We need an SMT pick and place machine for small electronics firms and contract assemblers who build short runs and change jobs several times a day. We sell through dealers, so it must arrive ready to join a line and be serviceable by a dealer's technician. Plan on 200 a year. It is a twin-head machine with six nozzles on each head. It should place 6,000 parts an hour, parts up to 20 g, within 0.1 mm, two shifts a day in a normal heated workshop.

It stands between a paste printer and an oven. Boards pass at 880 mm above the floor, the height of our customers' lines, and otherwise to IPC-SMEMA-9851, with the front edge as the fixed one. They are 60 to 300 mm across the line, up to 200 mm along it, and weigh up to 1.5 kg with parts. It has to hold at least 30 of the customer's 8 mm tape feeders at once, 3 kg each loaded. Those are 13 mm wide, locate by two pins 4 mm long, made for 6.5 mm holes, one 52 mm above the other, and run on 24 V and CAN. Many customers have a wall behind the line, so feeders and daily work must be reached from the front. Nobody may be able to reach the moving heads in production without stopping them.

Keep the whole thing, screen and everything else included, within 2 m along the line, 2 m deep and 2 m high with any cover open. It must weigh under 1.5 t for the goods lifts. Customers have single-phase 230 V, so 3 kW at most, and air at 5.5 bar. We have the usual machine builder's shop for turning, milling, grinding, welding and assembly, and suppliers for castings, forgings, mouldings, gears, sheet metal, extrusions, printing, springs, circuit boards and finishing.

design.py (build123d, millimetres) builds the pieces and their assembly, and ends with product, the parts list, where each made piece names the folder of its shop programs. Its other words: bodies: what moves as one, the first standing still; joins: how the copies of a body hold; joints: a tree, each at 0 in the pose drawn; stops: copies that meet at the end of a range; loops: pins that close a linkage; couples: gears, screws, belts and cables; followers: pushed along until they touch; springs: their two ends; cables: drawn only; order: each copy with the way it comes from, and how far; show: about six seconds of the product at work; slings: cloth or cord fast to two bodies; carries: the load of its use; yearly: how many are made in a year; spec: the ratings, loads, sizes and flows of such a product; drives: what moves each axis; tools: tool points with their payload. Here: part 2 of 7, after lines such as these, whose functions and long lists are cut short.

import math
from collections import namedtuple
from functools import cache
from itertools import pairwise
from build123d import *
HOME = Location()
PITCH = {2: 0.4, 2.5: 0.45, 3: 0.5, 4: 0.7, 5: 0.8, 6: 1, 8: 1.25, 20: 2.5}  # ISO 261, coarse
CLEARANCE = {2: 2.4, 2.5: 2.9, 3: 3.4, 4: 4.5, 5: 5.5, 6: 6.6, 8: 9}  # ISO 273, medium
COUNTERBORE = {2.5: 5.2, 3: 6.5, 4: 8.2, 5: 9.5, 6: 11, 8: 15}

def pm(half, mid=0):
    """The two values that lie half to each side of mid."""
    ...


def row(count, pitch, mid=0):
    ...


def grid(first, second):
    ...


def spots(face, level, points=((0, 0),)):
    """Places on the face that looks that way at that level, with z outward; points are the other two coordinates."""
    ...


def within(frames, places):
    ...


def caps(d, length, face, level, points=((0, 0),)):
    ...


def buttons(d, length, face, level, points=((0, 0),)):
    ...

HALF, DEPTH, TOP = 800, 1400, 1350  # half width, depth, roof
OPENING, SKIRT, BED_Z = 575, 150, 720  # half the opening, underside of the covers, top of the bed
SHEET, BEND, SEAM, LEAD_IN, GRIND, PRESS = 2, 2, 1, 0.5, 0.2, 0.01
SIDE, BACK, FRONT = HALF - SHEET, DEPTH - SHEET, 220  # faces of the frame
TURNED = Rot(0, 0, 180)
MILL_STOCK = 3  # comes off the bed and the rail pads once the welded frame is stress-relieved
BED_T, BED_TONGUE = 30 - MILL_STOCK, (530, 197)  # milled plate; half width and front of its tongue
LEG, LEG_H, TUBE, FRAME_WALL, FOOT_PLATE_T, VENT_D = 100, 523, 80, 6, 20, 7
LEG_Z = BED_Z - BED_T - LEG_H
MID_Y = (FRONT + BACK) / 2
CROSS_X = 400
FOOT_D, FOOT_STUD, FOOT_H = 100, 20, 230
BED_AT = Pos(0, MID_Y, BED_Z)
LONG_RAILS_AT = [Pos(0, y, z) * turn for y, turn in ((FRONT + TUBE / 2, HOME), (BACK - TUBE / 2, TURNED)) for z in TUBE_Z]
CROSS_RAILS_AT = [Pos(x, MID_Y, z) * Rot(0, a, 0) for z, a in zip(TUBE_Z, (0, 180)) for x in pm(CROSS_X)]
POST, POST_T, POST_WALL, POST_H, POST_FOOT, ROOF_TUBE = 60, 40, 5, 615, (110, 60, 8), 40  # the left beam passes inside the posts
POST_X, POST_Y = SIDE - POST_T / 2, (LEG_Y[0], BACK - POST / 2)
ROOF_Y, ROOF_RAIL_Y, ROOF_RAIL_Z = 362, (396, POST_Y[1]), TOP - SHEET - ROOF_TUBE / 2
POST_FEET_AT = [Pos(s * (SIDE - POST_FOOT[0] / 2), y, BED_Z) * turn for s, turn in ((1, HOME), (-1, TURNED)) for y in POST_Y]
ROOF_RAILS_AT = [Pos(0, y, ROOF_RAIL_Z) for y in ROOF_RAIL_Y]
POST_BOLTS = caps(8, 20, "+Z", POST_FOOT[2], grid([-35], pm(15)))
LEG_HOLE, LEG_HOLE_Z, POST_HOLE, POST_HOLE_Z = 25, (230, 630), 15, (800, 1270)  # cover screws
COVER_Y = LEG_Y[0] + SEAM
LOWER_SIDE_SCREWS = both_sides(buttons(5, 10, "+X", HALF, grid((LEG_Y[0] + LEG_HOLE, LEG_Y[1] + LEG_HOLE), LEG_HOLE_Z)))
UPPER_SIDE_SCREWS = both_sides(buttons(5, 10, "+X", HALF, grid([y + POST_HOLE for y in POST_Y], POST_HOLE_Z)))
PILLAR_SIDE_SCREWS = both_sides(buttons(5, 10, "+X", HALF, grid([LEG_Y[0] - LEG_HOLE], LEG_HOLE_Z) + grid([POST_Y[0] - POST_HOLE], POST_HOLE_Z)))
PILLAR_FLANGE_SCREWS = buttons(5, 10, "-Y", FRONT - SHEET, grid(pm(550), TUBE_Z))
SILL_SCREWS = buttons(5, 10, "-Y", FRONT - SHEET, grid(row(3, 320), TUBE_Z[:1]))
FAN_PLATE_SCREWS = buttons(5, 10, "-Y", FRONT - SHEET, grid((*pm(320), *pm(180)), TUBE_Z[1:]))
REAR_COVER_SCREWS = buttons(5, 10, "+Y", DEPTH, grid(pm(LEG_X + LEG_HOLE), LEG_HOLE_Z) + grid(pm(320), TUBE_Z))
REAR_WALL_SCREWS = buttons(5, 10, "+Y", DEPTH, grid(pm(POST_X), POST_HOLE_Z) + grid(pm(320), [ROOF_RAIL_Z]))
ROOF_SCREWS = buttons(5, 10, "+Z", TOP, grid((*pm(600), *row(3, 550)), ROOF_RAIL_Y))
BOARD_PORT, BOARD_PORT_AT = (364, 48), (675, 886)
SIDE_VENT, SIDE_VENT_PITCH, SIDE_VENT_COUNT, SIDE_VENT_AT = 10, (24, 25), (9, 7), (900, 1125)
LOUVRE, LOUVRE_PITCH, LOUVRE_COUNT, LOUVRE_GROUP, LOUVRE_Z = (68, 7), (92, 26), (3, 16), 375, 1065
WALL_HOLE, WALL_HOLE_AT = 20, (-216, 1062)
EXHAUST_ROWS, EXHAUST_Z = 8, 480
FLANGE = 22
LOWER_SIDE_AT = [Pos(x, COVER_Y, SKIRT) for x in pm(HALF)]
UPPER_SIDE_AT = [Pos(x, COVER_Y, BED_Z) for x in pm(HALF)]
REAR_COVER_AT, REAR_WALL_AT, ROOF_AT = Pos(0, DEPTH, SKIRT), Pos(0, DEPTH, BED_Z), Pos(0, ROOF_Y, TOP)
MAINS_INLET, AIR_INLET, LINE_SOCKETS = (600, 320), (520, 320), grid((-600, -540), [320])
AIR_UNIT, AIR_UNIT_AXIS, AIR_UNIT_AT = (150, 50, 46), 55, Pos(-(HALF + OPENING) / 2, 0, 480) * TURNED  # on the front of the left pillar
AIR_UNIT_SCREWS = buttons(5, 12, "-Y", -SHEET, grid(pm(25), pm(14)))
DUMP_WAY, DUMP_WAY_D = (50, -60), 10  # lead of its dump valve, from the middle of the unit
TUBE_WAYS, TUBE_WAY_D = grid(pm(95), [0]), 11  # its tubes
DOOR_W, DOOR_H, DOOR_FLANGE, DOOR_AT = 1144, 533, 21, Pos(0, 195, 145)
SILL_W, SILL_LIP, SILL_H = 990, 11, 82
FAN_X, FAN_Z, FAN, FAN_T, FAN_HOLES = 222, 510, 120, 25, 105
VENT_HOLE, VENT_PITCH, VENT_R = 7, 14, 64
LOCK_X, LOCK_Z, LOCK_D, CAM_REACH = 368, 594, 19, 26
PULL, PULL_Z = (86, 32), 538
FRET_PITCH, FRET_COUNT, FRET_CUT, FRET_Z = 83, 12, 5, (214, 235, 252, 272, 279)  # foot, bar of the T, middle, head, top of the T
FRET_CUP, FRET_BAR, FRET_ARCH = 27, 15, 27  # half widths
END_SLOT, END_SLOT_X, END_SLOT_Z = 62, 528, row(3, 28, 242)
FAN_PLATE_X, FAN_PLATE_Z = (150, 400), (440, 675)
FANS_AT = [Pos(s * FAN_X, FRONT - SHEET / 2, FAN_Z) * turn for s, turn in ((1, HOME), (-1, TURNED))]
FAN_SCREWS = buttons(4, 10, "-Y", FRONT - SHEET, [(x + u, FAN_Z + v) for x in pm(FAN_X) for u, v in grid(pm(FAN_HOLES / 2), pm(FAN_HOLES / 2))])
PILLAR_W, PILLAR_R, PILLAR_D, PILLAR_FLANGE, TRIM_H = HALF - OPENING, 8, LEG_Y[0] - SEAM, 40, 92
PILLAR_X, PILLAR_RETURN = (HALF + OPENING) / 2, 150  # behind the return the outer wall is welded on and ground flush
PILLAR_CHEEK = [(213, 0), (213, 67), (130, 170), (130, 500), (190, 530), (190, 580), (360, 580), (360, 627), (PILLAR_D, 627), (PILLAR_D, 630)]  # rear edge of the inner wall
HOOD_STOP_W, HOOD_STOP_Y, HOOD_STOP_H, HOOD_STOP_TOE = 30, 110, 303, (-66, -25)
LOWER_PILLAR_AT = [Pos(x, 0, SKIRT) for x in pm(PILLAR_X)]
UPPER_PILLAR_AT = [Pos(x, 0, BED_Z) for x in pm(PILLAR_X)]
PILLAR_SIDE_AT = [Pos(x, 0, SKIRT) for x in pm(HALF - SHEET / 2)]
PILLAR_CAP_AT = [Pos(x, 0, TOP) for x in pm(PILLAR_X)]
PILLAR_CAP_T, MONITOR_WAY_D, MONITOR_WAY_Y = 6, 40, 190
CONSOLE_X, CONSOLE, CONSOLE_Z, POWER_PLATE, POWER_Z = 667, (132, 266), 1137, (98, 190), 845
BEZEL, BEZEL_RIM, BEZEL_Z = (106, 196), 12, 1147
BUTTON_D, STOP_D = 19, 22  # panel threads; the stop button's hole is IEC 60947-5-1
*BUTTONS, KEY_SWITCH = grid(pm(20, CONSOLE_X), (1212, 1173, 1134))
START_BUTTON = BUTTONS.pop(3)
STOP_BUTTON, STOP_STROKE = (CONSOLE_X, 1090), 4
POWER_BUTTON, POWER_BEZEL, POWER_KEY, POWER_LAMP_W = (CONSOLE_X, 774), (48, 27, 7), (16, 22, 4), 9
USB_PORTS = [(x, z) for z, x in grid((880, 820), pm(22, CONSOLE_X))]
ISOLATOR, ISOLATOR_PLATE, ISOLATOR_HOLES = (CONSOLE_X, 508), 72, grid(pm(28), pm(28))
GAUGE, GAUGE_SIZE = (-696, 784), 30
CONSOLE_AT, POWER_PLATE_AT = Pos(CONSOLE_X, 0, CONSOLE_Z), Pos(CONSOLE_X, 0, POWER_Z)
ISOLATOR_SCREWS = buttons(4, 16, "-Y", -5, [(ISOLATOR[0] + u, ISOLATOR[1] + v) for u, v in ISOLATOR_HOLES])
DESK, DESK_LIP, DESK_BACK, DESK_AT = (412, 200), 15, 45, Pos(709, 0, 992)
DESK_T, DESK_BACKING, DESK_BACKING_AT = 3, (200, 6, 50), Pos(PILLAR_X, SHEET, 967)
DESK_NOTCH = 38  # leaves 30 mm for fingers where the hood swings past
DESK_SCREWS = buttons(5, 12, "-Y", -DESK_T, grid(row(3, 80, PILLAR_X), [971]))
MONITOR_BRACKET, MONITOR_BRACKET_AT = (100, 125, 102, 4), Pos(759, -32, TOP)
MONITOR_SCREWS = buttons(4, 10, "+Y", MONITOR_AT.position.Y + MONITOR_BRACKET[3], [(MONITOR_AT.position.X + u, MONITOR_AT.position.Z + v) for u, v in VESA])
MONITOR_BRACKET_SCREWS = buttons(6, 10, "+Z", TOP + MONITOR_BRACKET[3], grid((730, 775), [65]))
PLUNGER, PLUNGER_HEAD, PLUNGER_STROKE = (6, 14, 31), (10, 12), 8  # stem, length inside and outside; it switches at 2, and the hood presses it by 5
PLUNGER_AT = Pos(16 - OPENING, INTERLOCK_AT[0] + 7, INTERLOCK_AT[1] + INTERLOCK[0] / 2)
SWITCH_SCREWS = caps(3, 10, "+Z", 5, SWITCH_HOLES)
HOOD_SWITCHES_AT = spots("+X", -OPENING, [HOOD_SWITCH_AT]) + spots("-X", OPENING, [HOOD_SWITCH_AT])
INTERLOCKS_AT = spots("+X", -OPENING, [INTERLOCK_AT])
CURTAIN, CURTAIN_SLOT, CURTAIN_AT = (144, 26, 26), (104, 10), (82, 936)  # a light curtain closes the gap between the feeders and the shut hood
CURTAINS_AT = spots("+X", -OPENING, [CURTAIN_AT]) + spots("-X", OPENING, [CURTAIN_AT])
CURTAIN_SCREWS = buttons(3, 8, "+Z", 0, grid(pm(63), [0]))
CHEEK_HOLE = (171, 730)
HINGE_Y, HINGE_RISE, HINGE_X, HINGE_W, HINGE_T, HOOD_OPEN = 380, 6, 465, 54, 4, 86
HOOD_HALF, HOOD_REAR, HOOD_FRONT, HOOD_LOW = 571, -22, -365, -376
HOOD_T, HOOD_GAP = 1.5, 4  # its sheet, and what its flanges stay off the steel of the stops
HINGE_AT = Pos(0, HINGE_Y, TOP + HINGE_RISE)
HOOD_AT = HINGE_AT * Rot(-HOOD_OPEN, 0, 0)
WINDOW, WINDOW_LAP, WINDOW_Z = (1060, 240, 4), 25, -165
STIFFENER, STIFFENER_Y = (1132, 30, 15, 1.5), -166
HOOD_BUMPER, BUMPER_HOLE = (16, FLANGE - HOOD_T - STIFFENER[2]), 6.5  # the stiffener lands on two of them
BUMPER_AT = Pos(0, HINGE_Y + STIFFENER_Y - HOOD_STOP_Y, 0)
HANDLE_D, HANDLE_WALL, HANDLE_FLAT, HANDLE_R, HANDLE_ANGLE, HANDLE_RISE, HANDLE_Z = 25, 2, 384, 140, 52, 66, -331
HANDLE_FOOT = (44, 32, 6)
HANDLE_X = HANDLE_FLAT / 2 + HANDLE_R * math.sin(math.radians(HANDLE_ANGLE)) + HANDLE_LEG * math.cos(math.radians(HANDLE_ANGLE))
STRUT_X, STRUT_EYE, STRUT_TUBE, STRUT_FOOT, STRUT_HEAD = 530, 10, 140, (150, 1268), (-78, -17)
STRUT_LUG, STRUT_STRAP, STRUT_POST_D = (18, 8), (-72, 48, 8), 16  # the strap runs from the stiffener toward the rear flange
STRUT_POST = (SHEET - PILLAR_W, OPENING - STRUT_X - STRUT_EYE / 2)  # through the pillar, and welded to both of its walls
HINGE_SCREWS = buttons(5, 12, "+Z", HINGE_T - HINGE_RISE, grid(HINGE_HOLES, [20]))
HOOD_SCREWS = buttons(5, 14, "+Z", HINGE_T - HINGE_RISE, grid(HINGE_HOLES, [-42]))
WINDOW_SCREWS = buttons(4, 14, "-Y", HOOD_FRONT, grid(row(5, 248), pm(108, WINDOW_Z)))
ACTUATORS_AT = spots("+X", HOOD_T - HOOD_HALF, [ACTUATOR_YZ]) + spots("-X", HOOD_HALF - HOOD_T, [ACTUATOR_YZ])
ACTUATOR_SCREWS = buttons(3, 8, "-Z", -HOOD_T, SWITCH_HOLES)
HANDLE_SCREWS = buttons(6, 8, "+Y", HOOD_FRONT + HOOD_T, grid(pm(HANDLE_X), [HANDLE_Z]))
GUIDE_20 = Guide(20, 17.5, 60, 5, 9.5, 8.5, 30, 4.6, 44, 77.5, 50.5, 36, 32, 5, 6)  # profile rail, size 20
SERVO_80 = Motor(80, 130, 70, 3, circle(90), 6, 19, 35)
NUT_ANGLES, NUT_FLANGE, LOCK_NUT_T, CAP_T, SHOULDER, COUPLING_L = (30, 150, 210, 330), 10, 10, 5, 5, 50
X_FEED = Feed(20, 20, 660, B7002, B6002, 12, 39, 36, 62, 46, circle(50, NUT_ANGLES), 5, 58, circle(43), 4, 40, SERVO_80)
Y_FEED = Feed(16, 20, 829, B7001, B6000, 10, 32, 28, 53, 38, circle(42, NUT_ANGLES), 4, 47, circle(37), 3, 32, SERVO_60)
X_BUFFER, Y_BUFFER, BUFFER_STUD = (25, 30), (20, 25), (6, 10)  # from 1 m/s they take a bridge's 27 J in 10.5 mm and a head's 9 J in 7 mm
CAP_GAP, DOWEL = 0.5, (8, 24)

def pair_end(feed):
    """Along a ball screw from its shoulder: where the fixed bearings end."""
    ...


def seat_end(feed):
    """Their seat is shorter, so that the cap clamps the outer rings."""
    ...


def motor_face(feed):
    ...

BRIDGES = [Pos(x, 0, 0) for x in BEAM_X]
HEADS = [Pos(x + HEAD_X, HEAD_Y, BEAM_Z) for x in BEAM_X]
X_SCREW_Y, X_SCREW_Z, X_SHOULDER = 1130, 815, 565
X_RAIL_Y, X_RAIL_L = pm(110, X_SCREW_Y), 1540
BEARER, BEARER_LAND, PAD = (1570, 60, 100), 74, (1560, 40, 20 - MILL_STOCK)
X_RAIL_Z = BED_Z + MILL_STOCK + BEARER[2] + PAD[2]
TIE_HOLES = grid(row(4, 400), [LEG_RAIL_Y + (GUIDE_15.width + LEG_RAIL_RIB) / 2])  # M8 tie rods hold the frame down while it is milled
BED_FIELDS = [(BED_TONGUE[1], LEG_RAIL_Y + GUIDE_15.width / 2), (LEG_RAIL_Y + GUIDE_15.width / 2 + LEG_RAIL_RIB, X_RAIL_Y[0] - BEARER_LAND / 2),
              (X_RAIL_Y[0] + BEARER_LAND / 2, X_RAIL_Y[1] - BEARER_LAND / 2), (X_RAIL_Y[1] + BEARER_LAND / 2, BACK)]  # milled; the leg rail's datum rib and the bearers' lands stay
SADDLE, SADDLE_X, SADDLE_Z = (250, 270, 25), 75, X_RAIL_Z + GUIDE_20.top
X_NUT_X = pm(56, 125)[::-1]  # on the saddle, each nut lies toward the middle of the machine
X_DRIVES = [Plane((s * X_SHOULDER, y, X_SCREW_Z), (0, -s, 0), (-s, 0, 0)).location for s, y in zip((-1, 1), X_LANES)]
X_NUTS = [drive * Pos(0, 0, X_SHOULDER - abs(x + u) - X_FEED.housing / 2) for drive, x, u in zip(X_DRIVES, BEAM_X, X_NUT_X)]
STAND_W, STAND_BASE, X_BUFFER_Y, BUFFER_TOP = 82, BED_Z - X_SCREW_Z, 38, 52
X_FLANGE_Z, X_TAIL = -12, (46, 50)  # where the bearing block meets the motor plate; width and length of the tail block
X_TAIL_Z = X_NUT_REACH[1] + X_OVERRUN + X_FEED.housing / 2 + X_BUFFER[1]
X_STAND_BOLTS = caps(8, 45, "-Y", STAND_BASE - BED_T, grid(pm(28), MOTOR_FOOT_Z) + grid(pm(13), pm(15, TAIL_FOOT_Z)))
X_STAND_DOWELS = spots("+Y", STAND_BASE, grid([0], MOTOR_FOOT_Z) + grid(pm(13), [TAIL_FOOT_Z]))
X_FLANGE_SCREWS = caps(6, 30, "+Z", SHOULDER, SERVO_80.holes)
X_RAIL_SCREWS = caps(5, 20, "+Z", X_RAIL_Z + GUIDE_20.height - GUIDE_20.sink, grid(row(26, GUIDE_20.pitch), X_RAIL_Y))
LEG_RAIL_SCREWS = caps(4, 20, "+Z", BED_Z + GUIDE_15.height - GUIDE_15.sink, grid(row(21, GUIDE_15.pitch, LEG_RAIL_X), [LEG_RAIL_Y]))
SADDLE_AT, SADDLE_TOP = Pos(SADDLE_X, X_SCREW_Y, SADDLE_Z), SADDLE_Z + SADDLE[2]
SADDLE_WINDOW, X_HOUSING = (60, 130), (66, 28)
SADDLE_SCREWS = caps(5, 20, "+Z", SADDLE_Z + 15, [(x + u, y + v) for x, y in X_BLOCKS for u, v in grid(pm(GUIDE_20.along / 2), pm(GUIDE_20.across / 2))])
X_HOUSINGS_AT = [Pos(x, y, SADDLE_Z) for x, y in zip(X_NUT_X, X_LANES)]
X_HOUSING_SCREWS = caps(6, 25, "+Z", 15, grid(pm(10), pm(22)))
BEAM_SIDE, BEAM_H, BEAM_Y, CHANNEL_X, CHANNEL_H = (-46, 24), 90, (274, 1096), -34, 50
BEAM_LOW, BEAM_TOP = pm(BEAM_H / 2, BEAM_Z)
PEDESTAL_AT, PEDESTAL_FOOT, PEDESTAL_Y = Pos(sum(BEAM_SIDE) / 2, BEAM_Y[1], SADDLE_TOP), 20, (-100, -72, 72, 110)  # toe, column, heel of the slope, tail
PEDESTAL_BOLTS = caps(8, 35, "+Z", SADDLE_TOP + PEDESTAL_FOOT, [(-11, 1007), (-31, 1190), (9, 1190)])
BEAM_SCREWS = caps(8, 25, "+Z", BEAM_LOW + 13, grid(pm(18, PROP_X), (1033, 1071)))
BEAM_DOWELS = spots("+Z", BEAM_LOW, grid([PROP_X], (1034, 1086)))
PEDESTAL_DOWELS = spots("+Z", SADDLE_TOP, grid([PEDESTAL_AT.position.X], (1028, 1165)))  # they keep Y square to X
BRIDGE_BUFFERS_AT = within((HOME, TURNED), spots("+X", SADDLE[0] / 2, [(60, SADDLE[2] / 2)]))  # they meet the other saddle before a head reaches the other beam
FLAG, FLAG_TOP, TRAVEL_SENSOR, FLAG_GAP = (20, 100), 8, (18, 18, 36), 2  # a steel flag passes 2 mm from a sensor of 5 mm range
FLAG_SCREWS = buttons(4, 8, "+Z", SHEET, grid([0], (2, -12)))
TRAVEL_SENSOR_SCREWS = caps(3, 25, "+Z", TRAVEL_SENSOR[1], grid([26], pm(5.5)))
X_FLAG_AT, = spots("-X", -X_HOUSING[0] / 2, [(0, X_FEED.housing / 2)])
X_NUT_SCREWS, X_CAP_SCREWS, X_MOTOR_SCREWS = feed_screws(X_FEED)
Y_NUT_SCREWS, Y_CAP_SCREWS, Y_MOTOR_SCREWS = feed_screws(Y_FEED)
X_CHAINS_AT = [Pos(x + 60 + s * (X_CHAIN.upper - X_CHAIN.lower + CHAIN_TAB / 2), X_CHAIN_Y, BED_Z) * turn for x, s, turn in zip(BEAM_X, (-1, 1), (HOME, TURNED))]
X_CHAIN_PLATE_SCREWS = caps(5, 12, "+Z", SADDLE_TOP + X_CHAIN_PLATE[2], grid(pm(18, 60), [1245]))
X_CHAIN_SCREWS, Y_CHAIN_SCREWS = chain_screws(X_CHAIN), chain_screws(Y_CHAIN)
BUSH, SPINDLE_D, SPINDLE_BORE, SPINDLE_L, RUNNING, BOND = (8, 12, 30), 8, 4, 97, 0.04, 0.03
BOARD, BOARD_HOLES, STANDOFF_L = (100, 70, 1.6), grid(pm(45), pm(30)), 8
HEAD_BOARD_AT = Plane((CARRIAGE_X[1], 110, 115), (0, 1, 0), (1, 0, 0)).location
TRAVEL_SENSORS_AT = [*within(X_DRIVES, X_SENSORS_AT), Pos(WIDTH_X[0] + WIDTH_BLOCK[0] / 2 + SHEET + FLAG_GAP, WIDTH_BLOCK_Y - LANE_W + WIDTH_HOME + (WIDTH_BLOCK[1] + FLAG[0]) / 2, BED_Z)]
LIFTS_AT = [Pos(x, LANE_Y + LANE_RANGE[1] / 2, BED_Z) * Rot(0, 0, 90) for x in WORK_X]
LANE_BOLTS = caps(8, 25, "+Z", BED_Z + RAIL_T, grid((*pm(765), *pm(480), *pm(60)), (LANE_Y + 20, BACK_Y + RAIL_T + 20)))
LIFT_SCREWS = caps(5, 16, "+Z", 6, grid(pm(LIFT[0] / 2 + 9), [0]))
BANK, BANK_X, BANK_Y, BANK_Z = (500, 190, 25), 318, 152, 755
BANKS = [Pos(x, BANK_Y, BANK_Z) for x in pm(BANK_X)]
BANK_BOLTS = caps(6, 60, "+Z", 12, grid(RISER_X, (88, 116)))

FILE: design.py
GUARD_FRONT, GUARD_SHELF = 76, 878  # fixed guards fill the places without feeders; their shelves run forward under the light curtain
BANK_GUARD, BANK_GUARD_AT = (238, 20), [Pos(x, 24, BANK[2]) for x in pm(134)]  # width and foot
BANK_GUARDS = [bank * at for bank, at in zip(BANKS, BANK_GUARD_AT)]
BANK_GUARD_SCREWS = buttons(4, 10, "+Z", SHEET, grid(pm(90), [12]))
GAP_GUARD, GAP_GUARD_AT = (156, 132, 48), Pos(0, 174, BED_Z)  # width above the banks and between them, and foot
GAP_GUARD_SCREWS = buttons(5, 10, "+Z", SHEET, grid(pm(45), [38]))
CENTRE_BRACKET, CENTRE_AT, BUS_HUB, BUS_HUB_Z = (58, 60, 110, 6), Pos(0, 345, BED_Z), (52, 24, 22), 48
BUS_HOLE, BUS_HOLE_Z = 13, 90
CENTRE_SCREWS = caps(6, 16, "+Z", CENTRE_BRACKET[3], grid(pm(17), [-48]))
BUS_HUB_SCREWS = caps(4, 12, "+Y", 0, grid(pm(18), [BUS_HUB_Z]))
CAMERA_STAND, RING_LIGHT, LENS_D, CAMERA_Y = (140, 66, 120), (64, 36, 24), 30, 394
CAMERAS_AT = [Pos(x, CAMERA_Y, BED_Z) for x in pm(BANK_X)]
CAMERA_STAND_SCREWS = buttons(5, 12, "+Z", SHEET, grid(pm(82), [0]))
CAMERA_SCREWS = caps(3, 12, "-Z", CAMERA_STAND[2] - SHEET - 4, grid(pm(26), [0]))

# ---------------------------------------------------------------- sizes: control tray, from the middle of its top face

TRAY = (1390, 1060, 4)
TRAY_AT = Pos(0, MID_Y, LEG_Z + TUBE + TRAY[2])
TRAY_SCREWS = buttons(6, 12, "+Z", 0, grid(pm(CROSS_X), pm(460)))
UNIT_EAR = (16, 2)
UNITS = {
    "X servo drive": ((55, 170, 170), grid((-570, -480), [250])),
    "Y servo drive": ((45, 170, 160), grid((-300, -200), [250])),
    "Stepper drive": ((40, 170, 130), [(100, 250)]),
    "Computer": ((330, 260, 150), [(-320, -270)]),
    "Logic supply": ((115, 215, 30), [(-80, -270)]),
    "Stepper supply": ((127, 250, 41), [(80, -270)]),
    "Mains filter": ((60, 110, 45), [(240, -270)]),
    "Air distributor": ((60, 60, 25), [(520, 330)]),
    "Valve island": ((80, 70, 55), [(350, 250)]),
}
UNIT_SCREWS = buttons(4, 6, "+Z", UNIT_EAR[1], [(x, v) for size, points in UNITS.values() for x, y in points for v in pm(size[1] / 2 + 10, y)])
DIN_L, DIN_AT = 400, Pos(470, -80, 0)  # EN 60715, 35 x 7.5
DIN_SCREWS = buttons(4, 6, "+Z", 1, grid(pm(190, 470), [-80]))
DIN_GEAR = {  # 24 V on the left, mains on the right
    "Fuse block": ((72, 60, 56), [-144]), "Safety relay": ((45, 99, 112), [-82]),
    "Contactor": ((45, 78, 86), pm(25, 14)), "Terminal block": ((72, 50, 42), [102]), "Breaker": ((36, 82, 70), [160]),
}
BASE_BOARD_AT = Pos(100, 0, 0)
LOOM_Z, EARTH_STUD, EARTH_TAG = 560, (6, 12, 0.8), (12, 12, 1)  # height of the looms; thread, length and flange; ring, tongue and thickness
UPPER_EARTH_Z = 760
HOOD_EARTH, STRAP_Y, STRAP_CRIMP = (499, -45), 384, 6  # a strap bonds the hood to the front roof rail
EARTHED = {
    "Control tray": within([TRAY_AT], spots("+Z", 0, [(MAINS_INLET[0], 0)])), "Bed": spots("-Z", BED_Z - BED_T, [(520, 800)]),
    "Left lower cover": spots("+X", -SIDE, [(835, LOOM_Z)]), "Right lower cover": spots("-X", SIDE, [(835, LOOM_Z)]),
    "Rear cover": spots("-Y", BACK, [(MAINS_INLET[0], LOOM_Z)]), "Front door": spots("+Y", DOOR_AT.position.Y + SHEET, [(470, LOOM_Z)]),
    "Left lower pillar": spots("+Y", SHEET, [(-620, LOOM_Z)]), "Right lower pillar": spots("+Y", SHEET, [(605, LOOM_Z)]),
    "Left upper cover": spots("+X", -SIDE, [(970, UPPER_EARTH_Z)]), "Right upper cover": spots("-X", SIDE, [(970, UPPER_EARTH_Z)]),
    "Rear wall": spots("-Y", BACK, [(MAINS_INLET[0], UPPER_EARTH_Z)]), "Post": spots("-X", SIDE - POST_T, [(POST_Y[1], UPPER_EARTH_Z)]),
    "Roof": spots("-Z", TOP - SHEET, [(540, 1290)]), "Hood": within([HOOD_AT], spots("-Z", -HINGE_RISE - HOOD_T, [HOOD_EARTH])),
    "Roof rail": within(spots("-Z", ROOF_RAIL_Z - ROOF_TUBE / 2, [(HOOD_EARTH[0] + EARTH_TAG[1], STRAP_Y)]), [Rot(0, 0, 90)]),
}
BED_WAY_D, BUS_WAY, LANE_WAY, MOTOR_WAY, HOME_WAY = 60, (0, 385), (0, 682), (0, 950), (0, X_SCREW_Y)  # where the cables pass the bed
CAMERA_WAYS, CLEANER_WAYS = grid(pm(BANK_X), [CAMERA_Y]), grid(pm(600), [CAMERA_Y])
SERVO_WAYS, CHAIN_WAYS = [(s * 696, X_SCREW_Y - s * 15) for s in (-1, 1)], grid((-255, 183), [1310])
BED_WAYS = [BUS_WAY, LANE_WAY, MOTOR_WAY, HOME_WAY, *CAMERA_WAYS, *CLEANER_WAYS, *SERVO_WAYS, *CHAIN_WAYS]
BOARDS_AT = within(HEADS, [HEAD_BOARD_AT]) + [TRAY_AT * BASE_BOARD_AT]

# ---------------------------------------------------------------- features

ON, UNDER = (Align.CENTER, Align.CENTER, Align.MIN), (Align.CENTER, Align.CENTER, Align.MAX)
CUT = Mode.SUBTRACT


def front(y):
    """The sketch plane (x, z) at that y; it extrudes toward the viewer."""
    return Plane.XZ.offset(-y)


def span(first, second, mode=Mode.ADD):
    """A rectangle between two pairs of coordinates."""
    with Locations((min(first), min(second))):
        Rectangle(abs(first[1] - first[0]), abs(second[1] - second[0]), align=Align.MIN, mode=mode)


def block(x, y, z, mode=Mode.ADD):
    with Locations((min(x), min(y), min(z))):
        Box(*(abs(b - a) for a, b in (x, y, z)), align=Align.MIN, mode=mode)


def bosses(places, d, height):
    with Locations(*places):
        Cylinder(d / 2, height, align=ON)


def holes(places, d, depth):
    with Locations(*places):
        Cylinder(d / 2, depth, align=UNDER, mode=CUT)


def seats(places, d, depth):
    """Fitting bores with a lead-in chamfer."""
    holes(places, d, depth)
    with Locations(*places):
        Cone(d / 2 - LEAD_IN, d / 2 + LEAD_IN, 2 * LEAD_IN, align=UNDER, mode=CUT)


def seen_from(at, places, frames=(HOME,)):
    return within([at.inverse()], within(frames, places))


def clear(screws, at=HOME, frames=(HOME,), sink=0):
    """Clearance holes for these screws in the piece that lies at that place; sink is the length of the counterbore."""
    places = seen_from(at, screws.places, frames)
    holes(places, CLEARANCE[screws.d], screws.length)
    if sink:
        holes(within(places, [Pos(0, 0, sink)]), COUNTERBORE[screws.d], sink)


def tap(screws, at=HOME, frames=(HOME,), more=0):
    """Tapped holes for these screws, four pitches past their tips; more runs them through."""
    holes(seen_from(at, screws.places, frames), screws.d, screws.length + 4 * PITCH[screws.d] + more)


def dowel_seats(dowels, at=HOME, frames=(HOME,)):
    """The tight holes of dowels that stand half out of a face."""
    holes(seen_from(at, dowels, frames), DOWEL[0] - 2 * PRESS, DOWEL[1] / 2 + 2)


def dowel_holes(dowels, at=HOME):
    """The slip holes of the piece that they locate."""
    holes(seen_from(at, within(dowels, spots("-Z", 0))), DOWEL[0] + 2 * PRESS, DOWEL[1] / 2 + 2)


def folded(points, t=SHEET, radii=None):
    """The section of a folded sheet: one face runs through the points, the metal lies on its left."""
    face = [Vector(p) for p in points]
    normals = [(b - a).normalized().rotate(Axis.Z, 90) for a, b in pairwise(face)]
    back = [p + (u + v) * (t / (1 + u.dot(v))) for p, u, v in zip(face, [normals[0], *normals], [*normals, normals[-1]])]
    with BuildSketch() as section:
        Polygon(*face, *reversed(back), align=None)
        for k, (u, v) in enumerate(pairwise(normals), 1):
            inner, outer = (back[k], face[k]) if u.cross(v).Z > 0 else (face[k], back[k])
            radius = radii[k - 1] if radii else t
            fillet(section.vertices().sort_by_distance(inner)[0], radius)
            fillet(section.vertices().sort_by_distance(outer)[0], radius + t)
    return section.sketch


def box_section(width, height, wall):
    with BuildSketch() as section:
        RectangleRounded(width, height, 2 * wall)
        RectangleRounded(width - 2 * wall, height - 2 * wall, wall, mode=CUT)
    return section.sketch


def stepped(start, *steps, bore=0):
    """The half section of a round piece about z: from start, each step is a diameter and the z at which it ends."""
    levels = [start, *(z for _, z in steps)]
    with BuildSketch(Plane.XZ) as section:
        for (d, _), ends in zip(steps, pairwise(levels)):
            span((bore / 2, d / 2), ends)
    return section.sketch


def rims(part, d, *levels):
    """The round edges of that diameter at those heights."""
    return [e for e in part.edges().filter_by(GeomType.CIRCLE) if abs(e.radius - d / 2) < 1e-4 and any(abs(e.arc_center.Z - z) < 1e-4 for z in levels)]


def corners(sketch, points):
    return [sketch.vertices().sort_by_distance((*p, 0))[0] for p in points]


def louvres(points, rows):
    with Locations(*points), GridLocations(*LOUVRE_PITCH, LOUVRE_COUNT[0], rows):
        SlotOverall(*LOUVRE, mode=CUT)


# ---------------------------------------------------------------- made pieces: frame


def make_bed():
    with BuildPart() as bed:
        with BuildSketch(Plane.XY.offset(MILL_STOCK)):
            RectangleRounded(2 * SIDE, BACK - FRONT, 2 * FRAME_WALL)
            span(pm(BED_TONGUE[0]), (BED_TONGUE[1] - MID_Y, 0))
            with Locations(*[(x, y - MID_Y) for x, y in BED_WAYS]):
                Circle(BED_WAY_D / 2, mode=CUT)
        extrude(amount=-BED_T - MILL_STOCK)
        for field in BED_FIELDS:
            block(pm(HALF), [y - MID_Y for y in field], (0, MILL_STOCK), CUT)
        holes(seen_from(BED_AT, spots("+Z", BED_Z + MILL_STOCK, TIE_HOLES)), CLEARANCE[8], BED_T + MILL_STOCK)
        tap(LEG_RAIL_SCREWS, BED_AT)
        tap(LANE_BOLTS, BED_AT)
        for screws, frames in ((POST_BOLTS, POST_FEET_AT), (TRAVEL_SENSOR_SCREWS, TRAVEL_SENSORS_AT), (X_CHAIN_SCREWS, X_CHAINS_AT), (LIFT_SCREWS, LIFTS_AT),
                               (BANK_BOLTS, BANKS), (GAP_GUARD_SCREWS, [GAP_GUARD_AT]), (CENTRE_SCREWS, [CENTRE_AT]), (CAMERA_STAND_SCREWS, CAMERAS_AT)):
            tap(screws, BED_AT, frames)
        clear(X_STAND_BOLTS, BED_AT, X_DRIVES)
        dowel_seats(X_STAND_DOWELS, BED_AT, X_DRIVES)
    return bed.part


def make_frame_leg():
    with BuildPart() as leg:
        extrude(box_section(LEG, LEG, FRAME_WALL), LEG_H)
        for face in ("+X", "+Y"):
            holes(spots(face, LEG / 2, grid(pm(LEG_HOLE), [z - LEG_Z for z in LEG_HOLE_Z])), LOWER_SIDE_SCREWS.d, FRAME_WALL)
    return leg.part


def make_post():
    levels = [z - BED_Z - POST_FOOT[2] for z in POST_HOLE_Z]
    with BuildPart() as post:
        extrude(box_section(POST_T, POST, POST_WALL), POST_H)
        holes(spots("+X", POST_T / 2, grid(pm(POST_HOLE), levels)), UPPER_SIDE_SCREWS.d, POST_WALL)
        holes(within((HOME, TURNED), spots("+Y", POST / 2, grid([0], levels))), REAR_WALL_SCREWS.d, POST_WALL)
    return post.part


def make_foot_plate():
    with BuildPart() as plate:
        with BuildSketch():
            RectangleRounded(LEG - FRAME_WALL, LEG - FRAME_WALL, 1.5 * FRAME_WALL)
            Circle(FOOT_STUD / 2, mode=CUT)
        extrude(amount=-FOOT_PLATE_T)
    return plate.part


def make_long_rail():
    with BuildPart() as rail:
        extrude(Plane.YZ * box_section(TUBE, TUBE, FRAME_WALL), SIDE - LEG, both=True)
        tap(PILLAR_FLANGE_SCREWS, LONG_RAILS_AT[0])
        tap(SILL_SCREWS, LONG_RAILS_AT[0])
        tap(FAN_PLATE_SCREWS, LONG_RAILS_AT[1])
    return rail.part


def make_side_rail():
    with BuildPart() as rail:
        extrude(Plane.XZ * box_section(TUBE, TUBE, FRAME_WALL), (BACK - FRONT) / 2 - LEG, both=True)
        holes(spots("-Z", -TUBE / 2), VENT_D, FRAME_WALL)
    return rail.part


def make_cross_rail():
    with BuildPart() as rail:
        extrude(Plane.XZ * box_section(TUBE, TUBE, FRAME_WALL), (BACK - FRONT) / 2 - TUBE, both=True)
        tap(TRAY_SCREWS, CROSS_RAILS_AT[0], [TRAY_AT])
    return rail.part


def make_x_bearer():
    with BuildPart() as bearer:
        extrude(Plane.YZ * box_section(*BEARER[1:], FRAME_WALL), BEARER[0] / 2, both=True)
    return bearer.part


def make_rail_pad():
    with BuildPart() as pad:
        Box(*PAD, align=UNDER)
        block(pm(PAD[0] / 2), (GUIDE_20.width / 2, PAD[1] / 2), (0, MILL_STOCK))  # datum shoulder of the rail
        tap(X_RAIL_SCREWS, Pos(0, X_RAIL_Y[0], X_RAIL_Z))
    return pad.part


def make_post_foot():
    with BuildPart() as foot:
        with BuildSketch():
            RectangleRounded(*POST_FOOT[:2], 2 * POST_WALL)
        extrude(amount=POST_FOOT[2])
        clear(POST_BOLTS)
    return foot.part


def make_roof_side_rail():
    with BuildPart() as rail:
        extrude(Plane.XZ * box_section(POST_T, ROOF_TUBE, POST_WALL), (POST_Y[1] - POST_Y[0] - POST) / 2, both=True)
        holes(spots("-Z", -ROOF_TUBE / 2), VENT_D, POST_WALL)
    return rail.part


def make_roof_rail():
    with BuildPart() as rail:
        extrude(Plane.YZ * box_section(POST, ROOF_TUBE, POST_WALL), SIDE - POST_T, both=True)
        tap(ROOF_SCREWS, ROOF_RAILS_AT[0])
        tap(HINGE_SCREWS, ROOF_RAILS_AT[0], [HINGE_AT])
        tap(REAR_WALL_SCREWS, ROOF_RAILS_AT[1])
    return rail.part


def make_control_tray():
    with BuildPart() as tray:
        with BuildSketch():
            RectangleRounded(*TRAY[:2], 10)
        extrude(amount=-TRAY[2])
        clear(TRAY_SCREWS)
        for screws in (UNIT_SCREWS, DIN_SCREWS):
            tap(screws)
        holes(within([BASE_BOARD_AT], spots("+Z", 0, BOARD_HOLES)), 3, TRAY[2])
    return tray.part


# ---------------------------------------------------------------- made pieces: covers


@cache
def make_right_lower_cover():
    length, height = DEPTH - COVER_Y, BED_Z - SKIRT - SEAM
    with BuildPart() as cover:
        with BuildSketch(Plane.YZ):
            span((0, length), (0, height))
            louvres(grid(pm(LOUVRE_GROUP / 2, length / 2), [EXHAUST_Z - SKIRT]), EXHAUST_ROWS)
        extrude(amount=-SHEET)
        clear(LOWER_SIDE_SCREWS, LOWER_SIDE_AT[1])
    return cover.part


def make_left_lower_cover():
    with BuildPart() as cover:
        mirror(make_right_lower_cover(), about=Plane.YZ)
    return cover.part


@cache
def make_right_upper_cover():
    height = TOP - BED_Z
    with BuildPart() as cover:
        extrude(Plane.XZ * folded([(0, 0), (0, height), (-PILLAR_W, height)]), DEPTH - COVER_Y, dir=(0, 1, 0))
        with BuildSketch(Plane.YZ), Locations((-COVER_Y, -BED_Z)):
            with Locations(BOARD_PORT_AT):
                RectangleRounded(*BOARD_PORT, 10)
            with Locations(SIDE_VENT_AT), GridLocations(*SIDE_VENT_PITCH, *SIDE_VENT_COUNT):
                RectangleRounded(SIDE_VENT, SIDE_VENT, BEND)
        extrude(amount=-SHEET, mode=CUT)
        clear(UPPER_SIDE_SCREWS, UPPER_SIDE_AT[1])
        clear(ROOF_SCREWS, UPPER_SIDE_AT[1])
    return cover.part


def make_left_upper_cover():
    with BuildPart() as cover:
        mirror(make_right_upper_cover(), about=Plane.YZ)
    return cover.part


def make_rear_cover():
    with BuildPart() as cover:
        with BuildSketch(Plane.XZ):
            span(pm(SIDE - SEAM), (0, BED_Z - SKIRT - SEAM))
            louvres(grid(row(3, LOUVRE_GROUP), [EXHAUST_Z - SKIRT]), EXHAUST_ROWS)
        extrude(amount=SHEET)
        holes(seen_from(REAR_COVER_AT, spots("+Y", DEPTH, [MAINS_INLET, AIR_INLET, *LINE_SOCKETS])), STOP_D + 0.3, SHEET)
        clear(REAR_COVER_SCREWS, REAR_COVER_AT)
    return cover.part


def make_rear_wall():
    with BuildPart() as wall:
        with BuildSketch(Plane.XZ):
            span(pm(SIDE - SEAM), (0, TOP - BED_Z - SHEET - SEAM))
            louvres(grid(row(3, LOUVRE_GROUP), [LOUVRE_Z - BED_Z]), LOUVRE_COUNT[1])
            with Locations((0, -BED_Z)), Locations(WALL_HOLE_AT):
                Circle(WALL_HOLE / 2, mode=CUT)
        extrude(amount=SHEET)
        clear(REAR_WALL_SCREWS, REAR_WALL_AT)
    return wall.part


def make_roof():
    with BuildPart() as roof:
        extrude(Plane.YZ * folded([(DEPTH - ROOF_Y, 0), (0, 0), (0, -FLANGE)]), OPENING - SEAM, both=True)
        clear(ROOF_SCREWS, ROOF_AT)
        clear(HINGE_SCREWS, ROOF_AT, [HINGE_AT])
    return roof.part


def make_front_door():
    foot, bar, middle, head, crest = FRET_Z
    half = FRET_CUT / 2
    vent = [p for p in grid(row(9, VENT_PITCH), row(9, VENT_PITCH)) if math.hypot(*p) < VENT_R]
    with BuildPart() as door:
        extrude(Plane.YZ * folded([(DOOR_FLANGE, DOOR_H), (0, DOOR_H), (0, 0), (DOOR_FLANGE, 0)]), DOOR_W / 2, both=True)
        with BuildSketch(Plane.XZ), Locations((0, -DOOR_AT.position.Z)):
            with GridLocations(FRET_PITCH, 0, FRET_COUNT, 1):  # fret: a cup round an upturned T
                span(pm(FRET_CUP), pm(half, foot))
                span(pm(FRET_BAR), pm(half, bar))
                span(pm(half), (bar, crest))
                for x in pm(FRET_CUP):
                    span(pm(half, x), (foot - half, middle))
            with GridLocations(FRET_PITCH, 0, FRET_COUNT - 1, 1):  # and an arch over a stroke between two cups
                span(pm(FRET_ARCH), pm(half, head))
                span(pm(half), (foot - half, middle))
                for x in pm(FRET_ARCH):
                    span(pm(half, x), (middle, head + half))
            with Locations(*grid(pm(END_SLOT_X), END_SLOT_Z)):
                Rectangle(END_SLOT, FRET_CUT)
            with Locations(*grid(pm(FAN_X), [FAN_Z])), Locations(*vent):
                Circle(VENT_HOLE / 2)
            with Locations(*grid(pm(LOCK_X), [LOCK_Z])):
                Circle(LOCK_D / 2 + 0.15)
            with Locations(*grid(pm(LOCK_X), [PULL_Z])):
                Rectangle(PULL[0] - 6, PULL[1] - 6)
        extrude(amount=-SHEET, mode=CUT)
    return door.part


def make_sill():
    back = FRONT - DOOR_AT.position.Y
    lip = -SHEET - 0.5
    with BuildPart() as sill:
        extrude(Plane.YZ * folded([(lip, SILL_LIP - SHEET), (lip, -SHEET), (back, -SHEET), (back, SILL_H)]), SILL_W / 2, both=True)
        clear(SILL_SCREWS, DOOR_AT)
    return sill.part


def make_fan_plate():
    with BuildPart() as plate:
        with BuildSketch(Plane.XZ) as outline:
            with Locations((-FAN_X, -FAN_Z)):
                span(FAN_PLATE_X, FAN_PLATE_Z)
            fillet(outline.vertices(), 5)
            Circle(FAN / 2 - 2, mode=CUT)
            with Locations((LOCK_X - FAN_X, LOCK_Z - FAN_Z - CAM_REACH / 2)):  # keeper of the door lock: the cam passes when it points down
                SlotCenterToCenter(CAM_REACH, LOCK_D + 0.6, rotation=90, mode=CUT)
        extrude(amount=SHEET / 2, both=True)
        clear(FAN_SCREWS, FANS_AT[0])
        clear(FAN_PLATE_SCREWS, FANS_AT[0])
    return plate.part


@cache
def lower_pillar():
    inner, outer = pm(PILLAR_W / 2)
    path = [(inner - PILLAR_FLANGE, FRONT - SHEET), (inner, FRONT - SHEET), (inner, 0), (outer, 0), (outer, PILLAR_RETURN)]
    with BuildPart() as pillar:
        extrude(folded(path, radii=(BEND, PILLAR_R, PILLAR_R)), BED_Z - SKIRT, dir=(0, 0, 1))
        clear(PILLAR_FLANGE_SCREWS, LOWER_PILLAR_AT[1])
    return pillar.part


def make_left_lower_pillar():
    unit = Pos(0, 0, AIR_UNIT_AT.position.Z - SKIRT)
    with BuildPart() as drilled:  # the mirror image, with the holes of the air unit
        add(lower_pillar())
        clear(AIR_UNIT_SCREWS, frames=[unit])
        holes(within([unit], spots("-Y", 0, TUBE_WAYS)), TUBE_WAY_D, SHEET)
        holes(within([unit], spots("-Y", 0, [DUMP_WAY])), DUMP_WAY_D, SHEET)
    with BuildPart() as pillar:
        mirror(drilled.part, about=Plane.YZ)
    return pillar.part


def make_right_lower_pillar():
    with BuildPart() as pillar:
        add(lower_pillar())
        holes(seen_from(LOWER_PILLAR_AT[1], spots("-Y", 0, [ISOLATOR])), 13, SHEET)
        clear(ISOLATOR_SCREWS, LOWER_PILLAR_AT[1])
    return pillar.part


@cache
def upper_pillar():
    inner, outer = pm(PILLAR_W / 2)
    height = TOP - BED_Z
    with BuildPart() as pillar:
        extrude(folded([(inner, ROOF_Y), (inner, 0), (outer, 0), (outer, PILLAR_RETURN)], radii=(PILLAR_R, PILLAR_R)), height, dir=(0, 0, 1))
        with BuildSketch(Plane.YZ.offset(inner)):
            Polygon((HINGE_Y, 0), (HINGE_Y, height), *reversed(PILLAR_CHEEK), align=None)
        extrude(amount=SHEET, mode=CUT)
        clear(SWITCH_SCREWS, UPPER_PILLAR_AT[1], HOOD_SWITCHES_AT)
        holes(seen_from(UPPER_PILLAR_AT[1], HOOD_SWITCHES_AT), VENT_D, SHEET)  # its lead
        holes(seen_from(UPPER_PILLAR_AT[1], spots("-X", OPENING, [STRUT_FOOT])), STRUT_POST_D + 0.4, SHEET)
        holes(seen_from(UPPER_PILLAR_AT[1], spots("-X", OPENING, [CHEEK_HOLE])), VENT_D, SHEET)
        with Locations(*seen_from(UPPER_PILLAR_AT[1], CURTAINS_AT)):
            Box(*CURTAIN_SLOT, SHEET, align=UNDER, mode=CUT)
        clear(CURTAIN_SCREWS, UPPER_PILLAR_AT[1], CURTAINS_AT)
    return pillar.part


def make_left_upper_pillar():
    with BuildPart() as pillar:
        mirror(upper_pillar(), about=Plane.YZ)
        with Locations(*seen_from(UPPER_PILLAR_AT[0], spots("-Y", 0, [GAUGE]))):
            Box(GAUGE_SIZE + 0.6, GAUGE_SIZE + 0.6, SHEET, align=UNDER, mode=CUT)
        clear(SWITCH_SCREWS, UPPER_PILLAR_AT[0], INTERLOCKS_AT)
        holes(seen_from(UPPER_PILLAR_AT[0], INTERLOCKS_AT), VENT_D, SHEET)  # its lead
    return pillar.part


def control_holes(at):
    """Holes of the buttons and ports, through console plate and pillar."""
    holes(seen_from(at, spots("-Y", -SHEET, [*BUTTONS, START_BUTTON, KEY_SWITCH, *USB_PORTS])), BUTTON_D + 0.3, 2 * SHEET)
    holes(seen_from(at, spots("-Y", -SHEET, [STOP_BUTTON, POWER_BUTTON])), STOP_D + 0.3, 2 * SHEET)


def make_right_upper_pillar():
    with BuildPart() as pillar:
        add(upper_pillar())
        control_holes(UPPER_PILLAR_AT[1])
        clear(DESK_SCREWS, UPPER_PILLAR_AT[1])
    return pillar.part


def make_pillar_side():
    with BuildPart() as side:
        with BuildSketch(Plane.YZ):
            span((PILLAR_RETURN, PILLAR_D), (0, TOP - SKIRT))
        extrude(amount=SHEET / 2, both=True)
        clear(PILLAR_SIDE_SCREWS, PILLAR_SIDE_AT[1])
    return side.part


def make_left_pillar_cap():
    with BuildPart() as cap:
        with BuildSketch() as outline:
            span(pm(PILLAR_W / 2 - SHEET), (SHEET, PILLAR_D))
            fillet(outline.vertices().group_by(Axis.Y)[0], PILLAR_R)
        extrude(amount=-PILLAR_CAP_T)
    return cap.part


def make_right_pillar_cap():
    with BuildPart() as cap:
        add(make_left_pillar_cap())
        tap(MONITOR_BRACKET_SCREWS, PILLAR_CAP_AT[1])
        holes(spots("+Z", 0, [(0, MONITOR_WAY_Y)]), MONITOR_WAY_D, PILLAR_CAP_T)  # monitor cable
    return cap.part


@cache
def make_right_waist_trim():  # a raised strip over the joint of the pillar's halves
    inner, outer = pm(PILLAR_W / 2)
    with BuildPart() as trim:
        extrude(folded([(inner, -SHEET), (outer + SHEET, -SHEET), (outer + SHEET, FRONT)], radii=[PILLAR_R + SHEET]), TRIM_H, dir=(0, 0, -1))
    return trim.part

def make_left_waist_trim():
    with BuildPart() as trim:
        mirror(make_right_waist_trim(), about=Plane.YZ)
    return trim.part


def make_hood_stop():
    path = [(ROOF_Y - SHEET - HOOD_STOP_Y, 0), (0, 0), (0, -HOOD_STOP_H), (HOOD_STOP_TOE[0], HOOD_STOP_TOE[1] - HOOD_STOP_H)]
    with BuildPart() as stop:
        extrude(Plane.YZ * folded(path, radii=(PILLAR_R, PILLAR_R)), HOOD_STOP_W / 2, both=True)
        holes(spots("+Z", 0, [(0, PLUNGER_AT.position.Y - HOOD_STOP_Y)]), PLUNGER_HEAD[0] + 4, SHEET)
        holes([BUMPER_AT], BUMPER_HOLE, SHEET)
    return stop.part


def make_strut_post():
    root, length = STRUT_POST
    with BuildPart() as post:
        revolve(stepped(root, (STRUT_POST_D, length)))
        chamfer(rims(post, STRUT_POST_D, length), LEAD_IN)
        holes(spots("+Z", length), 6, 14)
    return post.part


def console_plate(size, radius, at):
    with BuildPart() as plate:
        with BuildSketch(Plane.XZ):
            RectangleRounded(*size, radius)
        extrude(amount=SHEET)
        control_holes(at)
    return plate.part


def make_console_plate():
    return console_plate(CONSOLE, 16, CONSOLE_AT)


def make_power_plate():
    return console_plate(POWER_PLATE, 8, POWER_PLATE_AT)


def make_console_bezel():
    with BuildPart() as bezel:
        with BuildSketch(Plane.XZ):
            RectangleRounded(*BEZEL, BEZEL_RIM)
            RectangleRounded(BEZEL[0] - 2 * BEZEL_RIM, BEZEL[1] - 1.5 * BEZEL_RIM, 8, mode=CUT)
        extrude(amount=SHEET)
    return bezel.part


def make_keyboard_tray():
    with BuildPart() as tray:
        extrude(Plane.YZ * folded([(0, -DESK_BACK), (0, 0), (-DESK[1], 0), (-DESK[1], -DESK_LIP)], DESK_T), DESK[0] / 2, both=True)
        block((-DESK[0] / 2, OPENING - DESK_AT.position.X), (-DESK_NOTCH, 0), (-DESK_BACK, 0), CUT)
        clear(DESK_SCREWS, DESK_AT)
    return tray.part


def make_tray_backing():
    with BuildPart() as backing:
        with BuildSketch(Plane.XZ):
            RectangleRounded(DESK_BACKING[0], DESK_BACKING[2], 5)
        extrude(amount=-DESK_BACKING[1])
        tap(DESK_SCREWS, DESK_BACKING_AT)
    return backing.part


def make_monitor_bracket():
    width, foot, height, t = MONITOR_BRACKET
    with BuildPart() as bracket:
        extrude(Plane.YZ * folded([(0, height), (0, 0), (foot, 0)], t), width / 2, both=True)
        clear(MONITOR_SCREWS, MONITOR_BRACKET_AT)
        clear(MONITOR_BRACKET_SCREWS, MONITOR_BRACKET_AT)
    return bracket.part


# ---------------------------------------------------------------- made pieces: hood


def make_hood():
    top, relief = -HINGE_RISE, 3 * HOOD_T
    profile = [(HOOD_REAR, top - FLANGE), (HOOD_REAR, top), (HOOD_FRONT, top), (HOOD_FRONT, HOOD_LOW), (HOOD_FRONT + FLANGE, HOOD_LOW)]
    lid = [(HOOD_HALF, top - FLANGE + HOOD_GAP), (HOOD_HALF, top), (-HOOD_HALF, top), (-HOOD_HALF, top - FLANGE + HOOD_GAP)]
    visor = [(-HOOD_HALF, HOOD_FRONT + FLANGE), (-HOOD_HALF, HOOD_FRONT), (HOOD_HALF, HOOD_FRONT), (HOOD_HALF, HOOD_FRONT + FLANGE)]
    with BuildPart() as hood:
        extrude(Plane.YZ * folded(profile, HOOD_T), HOOD_HALF - relief, both=True)
        extrude(front(HOOD_REAR - relief) * folded(lid, HOOD_T), HOOD_REAR - HOOD_FRONT - 2 * relief, dir=(0, -1, 0))
        extrude(Plane.XY.offset(HOOD_LOW + relief) * folded(visor, HOOD_T), top - FLANGE + HOOD_GAP - SEAM - HOOD_LOW - relief, dir=(0, 0, 1))
        with BuildSketch(front(HOOD_FRONT)), Locations((0, WINDOW_Z)):
            RectangleRounded(WINDOW[0] - 2 * WINDOW_LAP, WINDOW[1] - 2 * WINDOW_LAP, 15)
        extrude(amount=-HOOD_T, mode=CUT)
        for screws in (HOOD_SCREWS, WINDOW_SCREWS, HANDLE_SCREWS):
            clear(screws)
        clear(ACTUATOR_SCREWS, frames=ACTUATORS_AT)
    return hood.part


def make_hood_stiffener():
    with BuildPart() as tube:
        extrude(Plane.YZ * box_section(*STIFFENER[1:]), STIFFENER[0] / 2, both=True)
    return tube.part


def make_strut_lug():
    (width, t), lid = STRUT_LUG, -STRUT_HEAD[1] - HINGE_RISE - HOOD_T
    with BuildPart() as lug:
        with BuildSketch(Plane.YZ):
            Circle(width / 2)
            span(pm(width / 2), (0, lid))
            span(STRUT_STRAP[:2], (lid - STRUT_STRAP[2], lid))
            Circle(3, mode=CUT)
        extrude(amount=t / 2, both=True)
    return lug.part


def make_window():
    with BuildPart() as pane:
        with BuildSketch(Plane.XZ):
            RectangleRounded(*WINDOW[:2], 10)
        extrude(amount=-WINDOW[2])
        holes(seen_from(Pos(0, HOOD_FRONT + HOOD_T, WINDOW_Z), WINDOW_SCREWS.places), 5.5, WINDOW_SCREWS.length)  # room to expand
    return pane.part


def make_handle():
    slope = math.tan(math.radians(HANDLE_ANGLE))
    knee, toe = HANDLE_X - HANDLE_RISE / slope, HANDLE_X + HANDLE_D / slope
    with BuildPart() as handle:
        with BuildLine(Plane.XZ) as path:
            FilletPolyline((-toe, -HANDLE_D), (-knee, HANDLE_RISE), (knee, HANDLE_RISE), (toe, -HANDLE_D), radius=HANDLE_R)
        line = Wire(path.line.edges())
        with BuildSketch(Plane(line @ 0, (0, 1, 0), line % 0)):
            Circle(HANDLE_D / 2)
            Circle(HANDLE_D / 2 - HANDLE_WALL, mode=CUT)
        sweep(path=line)
        split(bisect_by=Plane.XY)
    return handle.part


def make_handle_foot():
    with BuildPart() as foot:
        with BuildSketch():
            SlotOverall(*HANDLE_FOOT[:2])
            Circle(HANDLE_SCREWS.d / 2, mode=CUT)
        extrude(amount=HANDLE_FOOT[2])
    return foot.part


# ---------------------------------------------------------------- made pieces: X drive, about its screw


def fixed_seat(feed, cap_screws):
    """The seat of the angular contact pair, its shoulder and the cap's holes."""
    seats(spots("-Z", seat_end(feed)), feed.fixed.outer, -seat_end(feed))
    holes(spots("+Z", SHOULDER), feed.fixed.outer - 5, SHOULDER)
    tap(cap_screws)


def make_x_bearing_block():
    with BuildPart() as flange:
        with BuildSketch(Plane.XY.offset(X_FLANGE_Z)) as outline:
            span(pm(STAND_W / 2), (-STAND_W / 2, BUFFER_TOP))
            fillet(outline.vertices(), 3)
        extrude(amount=SHOULDER - X_FLANGE_Z)
        bosses(spots("-Z", X_FLANGE_Z), SERVO_80.pilot - BOND, X_FLANGE_Z - seat_end(X_FEED))  # its spigot shares one bore with the servo's
        fixed_seat(X_FEED, X_CAP_SCREWS)
        holes(spots("+Z", SHOULDER, [(0, X_BUFFER_Y)]), BUFFER_STUD[0], BUFFER_STUD[1] + 4)
        clear(X_FLANGE_SCREWS)
    return flange.part


def make_x_tail_block():
    at = Pos(0, 0, X_TAIL_Z)
    with BuildPart() as stand:
        with BuildSketch() as outline:
            span(pm(X_TAIL[0] / 2), (STAND_BASE, BUFFER_TOP))
            fillet(outline.vertices().group_by(Axis.Y)[-1], 3)
        extrude(amount=X_TAIL[1])
        seats(spots("-Z", 0), X_FEED.tail.outer, X_TAIL[1])
        holes(spots("-Z", 0, [(0, X_BUFFER_Y)]), BUFFER_STUD[0], BUFFER_STUD[1] + 4)
        tap(X_STAND_BOLTS, at)
        dowel_holes(X_STAND_DOWELS, at)
    return stand.part


def make_x_motor_plate():
    at, length = Pos(0, 0, motor_face(X_FEED)), X_FLANGE_Z - motor_face(X_FEED)
    with BuildPart() as stand:
        with BuildSketch() as outline:
            span(pm(STAND_W / 2), (STAND_BASE, STAND_W / 2))
            fillet(outline.vertices().group_by(Axis.Y)[-1], 3)
        extrude(amount=length)
        seats(spots("-Z", 0) + spots("+Z", length), SERVO_80.pilot, length)  # one bore lines up servo and screw
        holes(spots("+Y", STAND_W / 2, grid([X_FEED.coupling / 2 - 5], pm(18, SERVO_80.reach))), 11, STAND_W / 2)  # for the key to the coupling
        for screws in (X_MOTOR_SCREWS, X_FLANGE_SCREWS, X_STAND_BOLTS):
            tap(screws, at)
        dowel_holes(X_STAND_DOWELS, at)
    return stand.part


def bearing_cap(feed, screws):
    with BuildPart() as cap:
        revolve(stepped(-CAP_T, (feed.cap, 0), bore=feed.fixed.outer - 5))
        clear(screws, Pos(0, 0, pair_end(feed)))
    return cap.part


def make_x_bearing_cap():
    return bearing_cap(X_FEED, X_CAP_SCREWS)


def make_y_bearing_cap():
    return bearing_cap(Y_FEED, Y_CAP_SCREWS)


def make_x_nut_housing():
    with BuildPart() as housing:
        with BuildSketch() as outline:
            span(pm(X_HOUSING[0] / 2), (-X_HOUSING[1], SADDLE_Z - X_SCREW_Z))
            chamfer(outline.vertices().group_by(Axis.Y)[0], 8)
        extrude(amount=X_FEED.housing)
        seats(spots("-Z", 0), X_FEED.nut, X_FEED.housing)
        tap(X_NUT_SCREWS)
        tap(X_HOUSING_SCREWS, X_NUTS[0], [BRIDGES[0] * X_HOUSINGS_AT[0]])
        tap(FLAG_SCREWS, frames=[X_FLAG_AT])
    return housing.part


def make_sensor_flag():
    with BuildPart() as flag:
        with BuildSketch(), Locations((0, FLAG_TOP - FLAG[1] / 2)):
            RectangleRounded(*FLAG, 2)
        extrude(amount=SHEET)
        clear(FLAG_SCREWS)
    return flag.part


# ---------------------------------------------------------------- made pieces: bridge


def make_saddle():
    with BuildPart() as saddle:
        with BuildSketch():
            RectangleRounded(*SADDLE[:2], 6)
            with Locations((sum(X_NUT_X) / 2 - SADDLE_X, 0)):
                RectangleRounded(*SADDLE_WINDOW, 15, mode=CUT)
        extrude(amount=SADDLE[2])
        clear(SADDLE_SCREWS, SADDLE_AT, sink=10)
        clear(X_HOUSING_SCREWS, SADDLE_AT, X_HOUSINGS_AT, sink=10)
        tap(PEDESTAL_BOLTS, SADDLE_AT, more=SADDLE[2])
        tap(X_CHAIN_PLATE_SCREWS, SADDLE_AT)
        dowel_seats(PEDESTAL_DOWELS, SADDLE_AT)
        holes(BRIDGE_BUFFERS_AT, BUFFER_STUD[0], BUFFER_STUD[1] + 4)
    return saddle.part


def make_pedestal():
    toe, column, heel, tail = PEDESTAL_Y
    height = BEAM_LOW - SADDLE_TOP
    with BuildPart() as pedestal:
        with BuildSketch(Plane.YZ) as outline:
            Polygon((toe, 0), (tail, 0), (tail, PEDESTAL_FOOT), (heel, PEDESTAL_FOOT), (0, height), (column, height), (column, PEDESTAL_FOOT), (toe, PEDESTAL_FOOT), align=None)
            fillet(corners(outline, grid((column, heel), [PEDESTAL_FOOT])), 10)
            with Locations((column / 3, height / 2 - 5)):
                SlotOverall(70, 32, mode=CUT)
        extrude(amount=(BEAM_SIDE[1] - BEAM_SIDE[0]) / 2, both=True)
        clear(PEDESTAL_BOLTS, PEDESTAL_AT)
        tap(BEAM_SCREWS, PEDESTAL_AT)
        dowel_seats(BEAM_DOWELS, PEDESTAL_AT)
        dowel_holes(PEDESTAL_DOWELS, PEDESTAL_AT)
    return pedestal.part
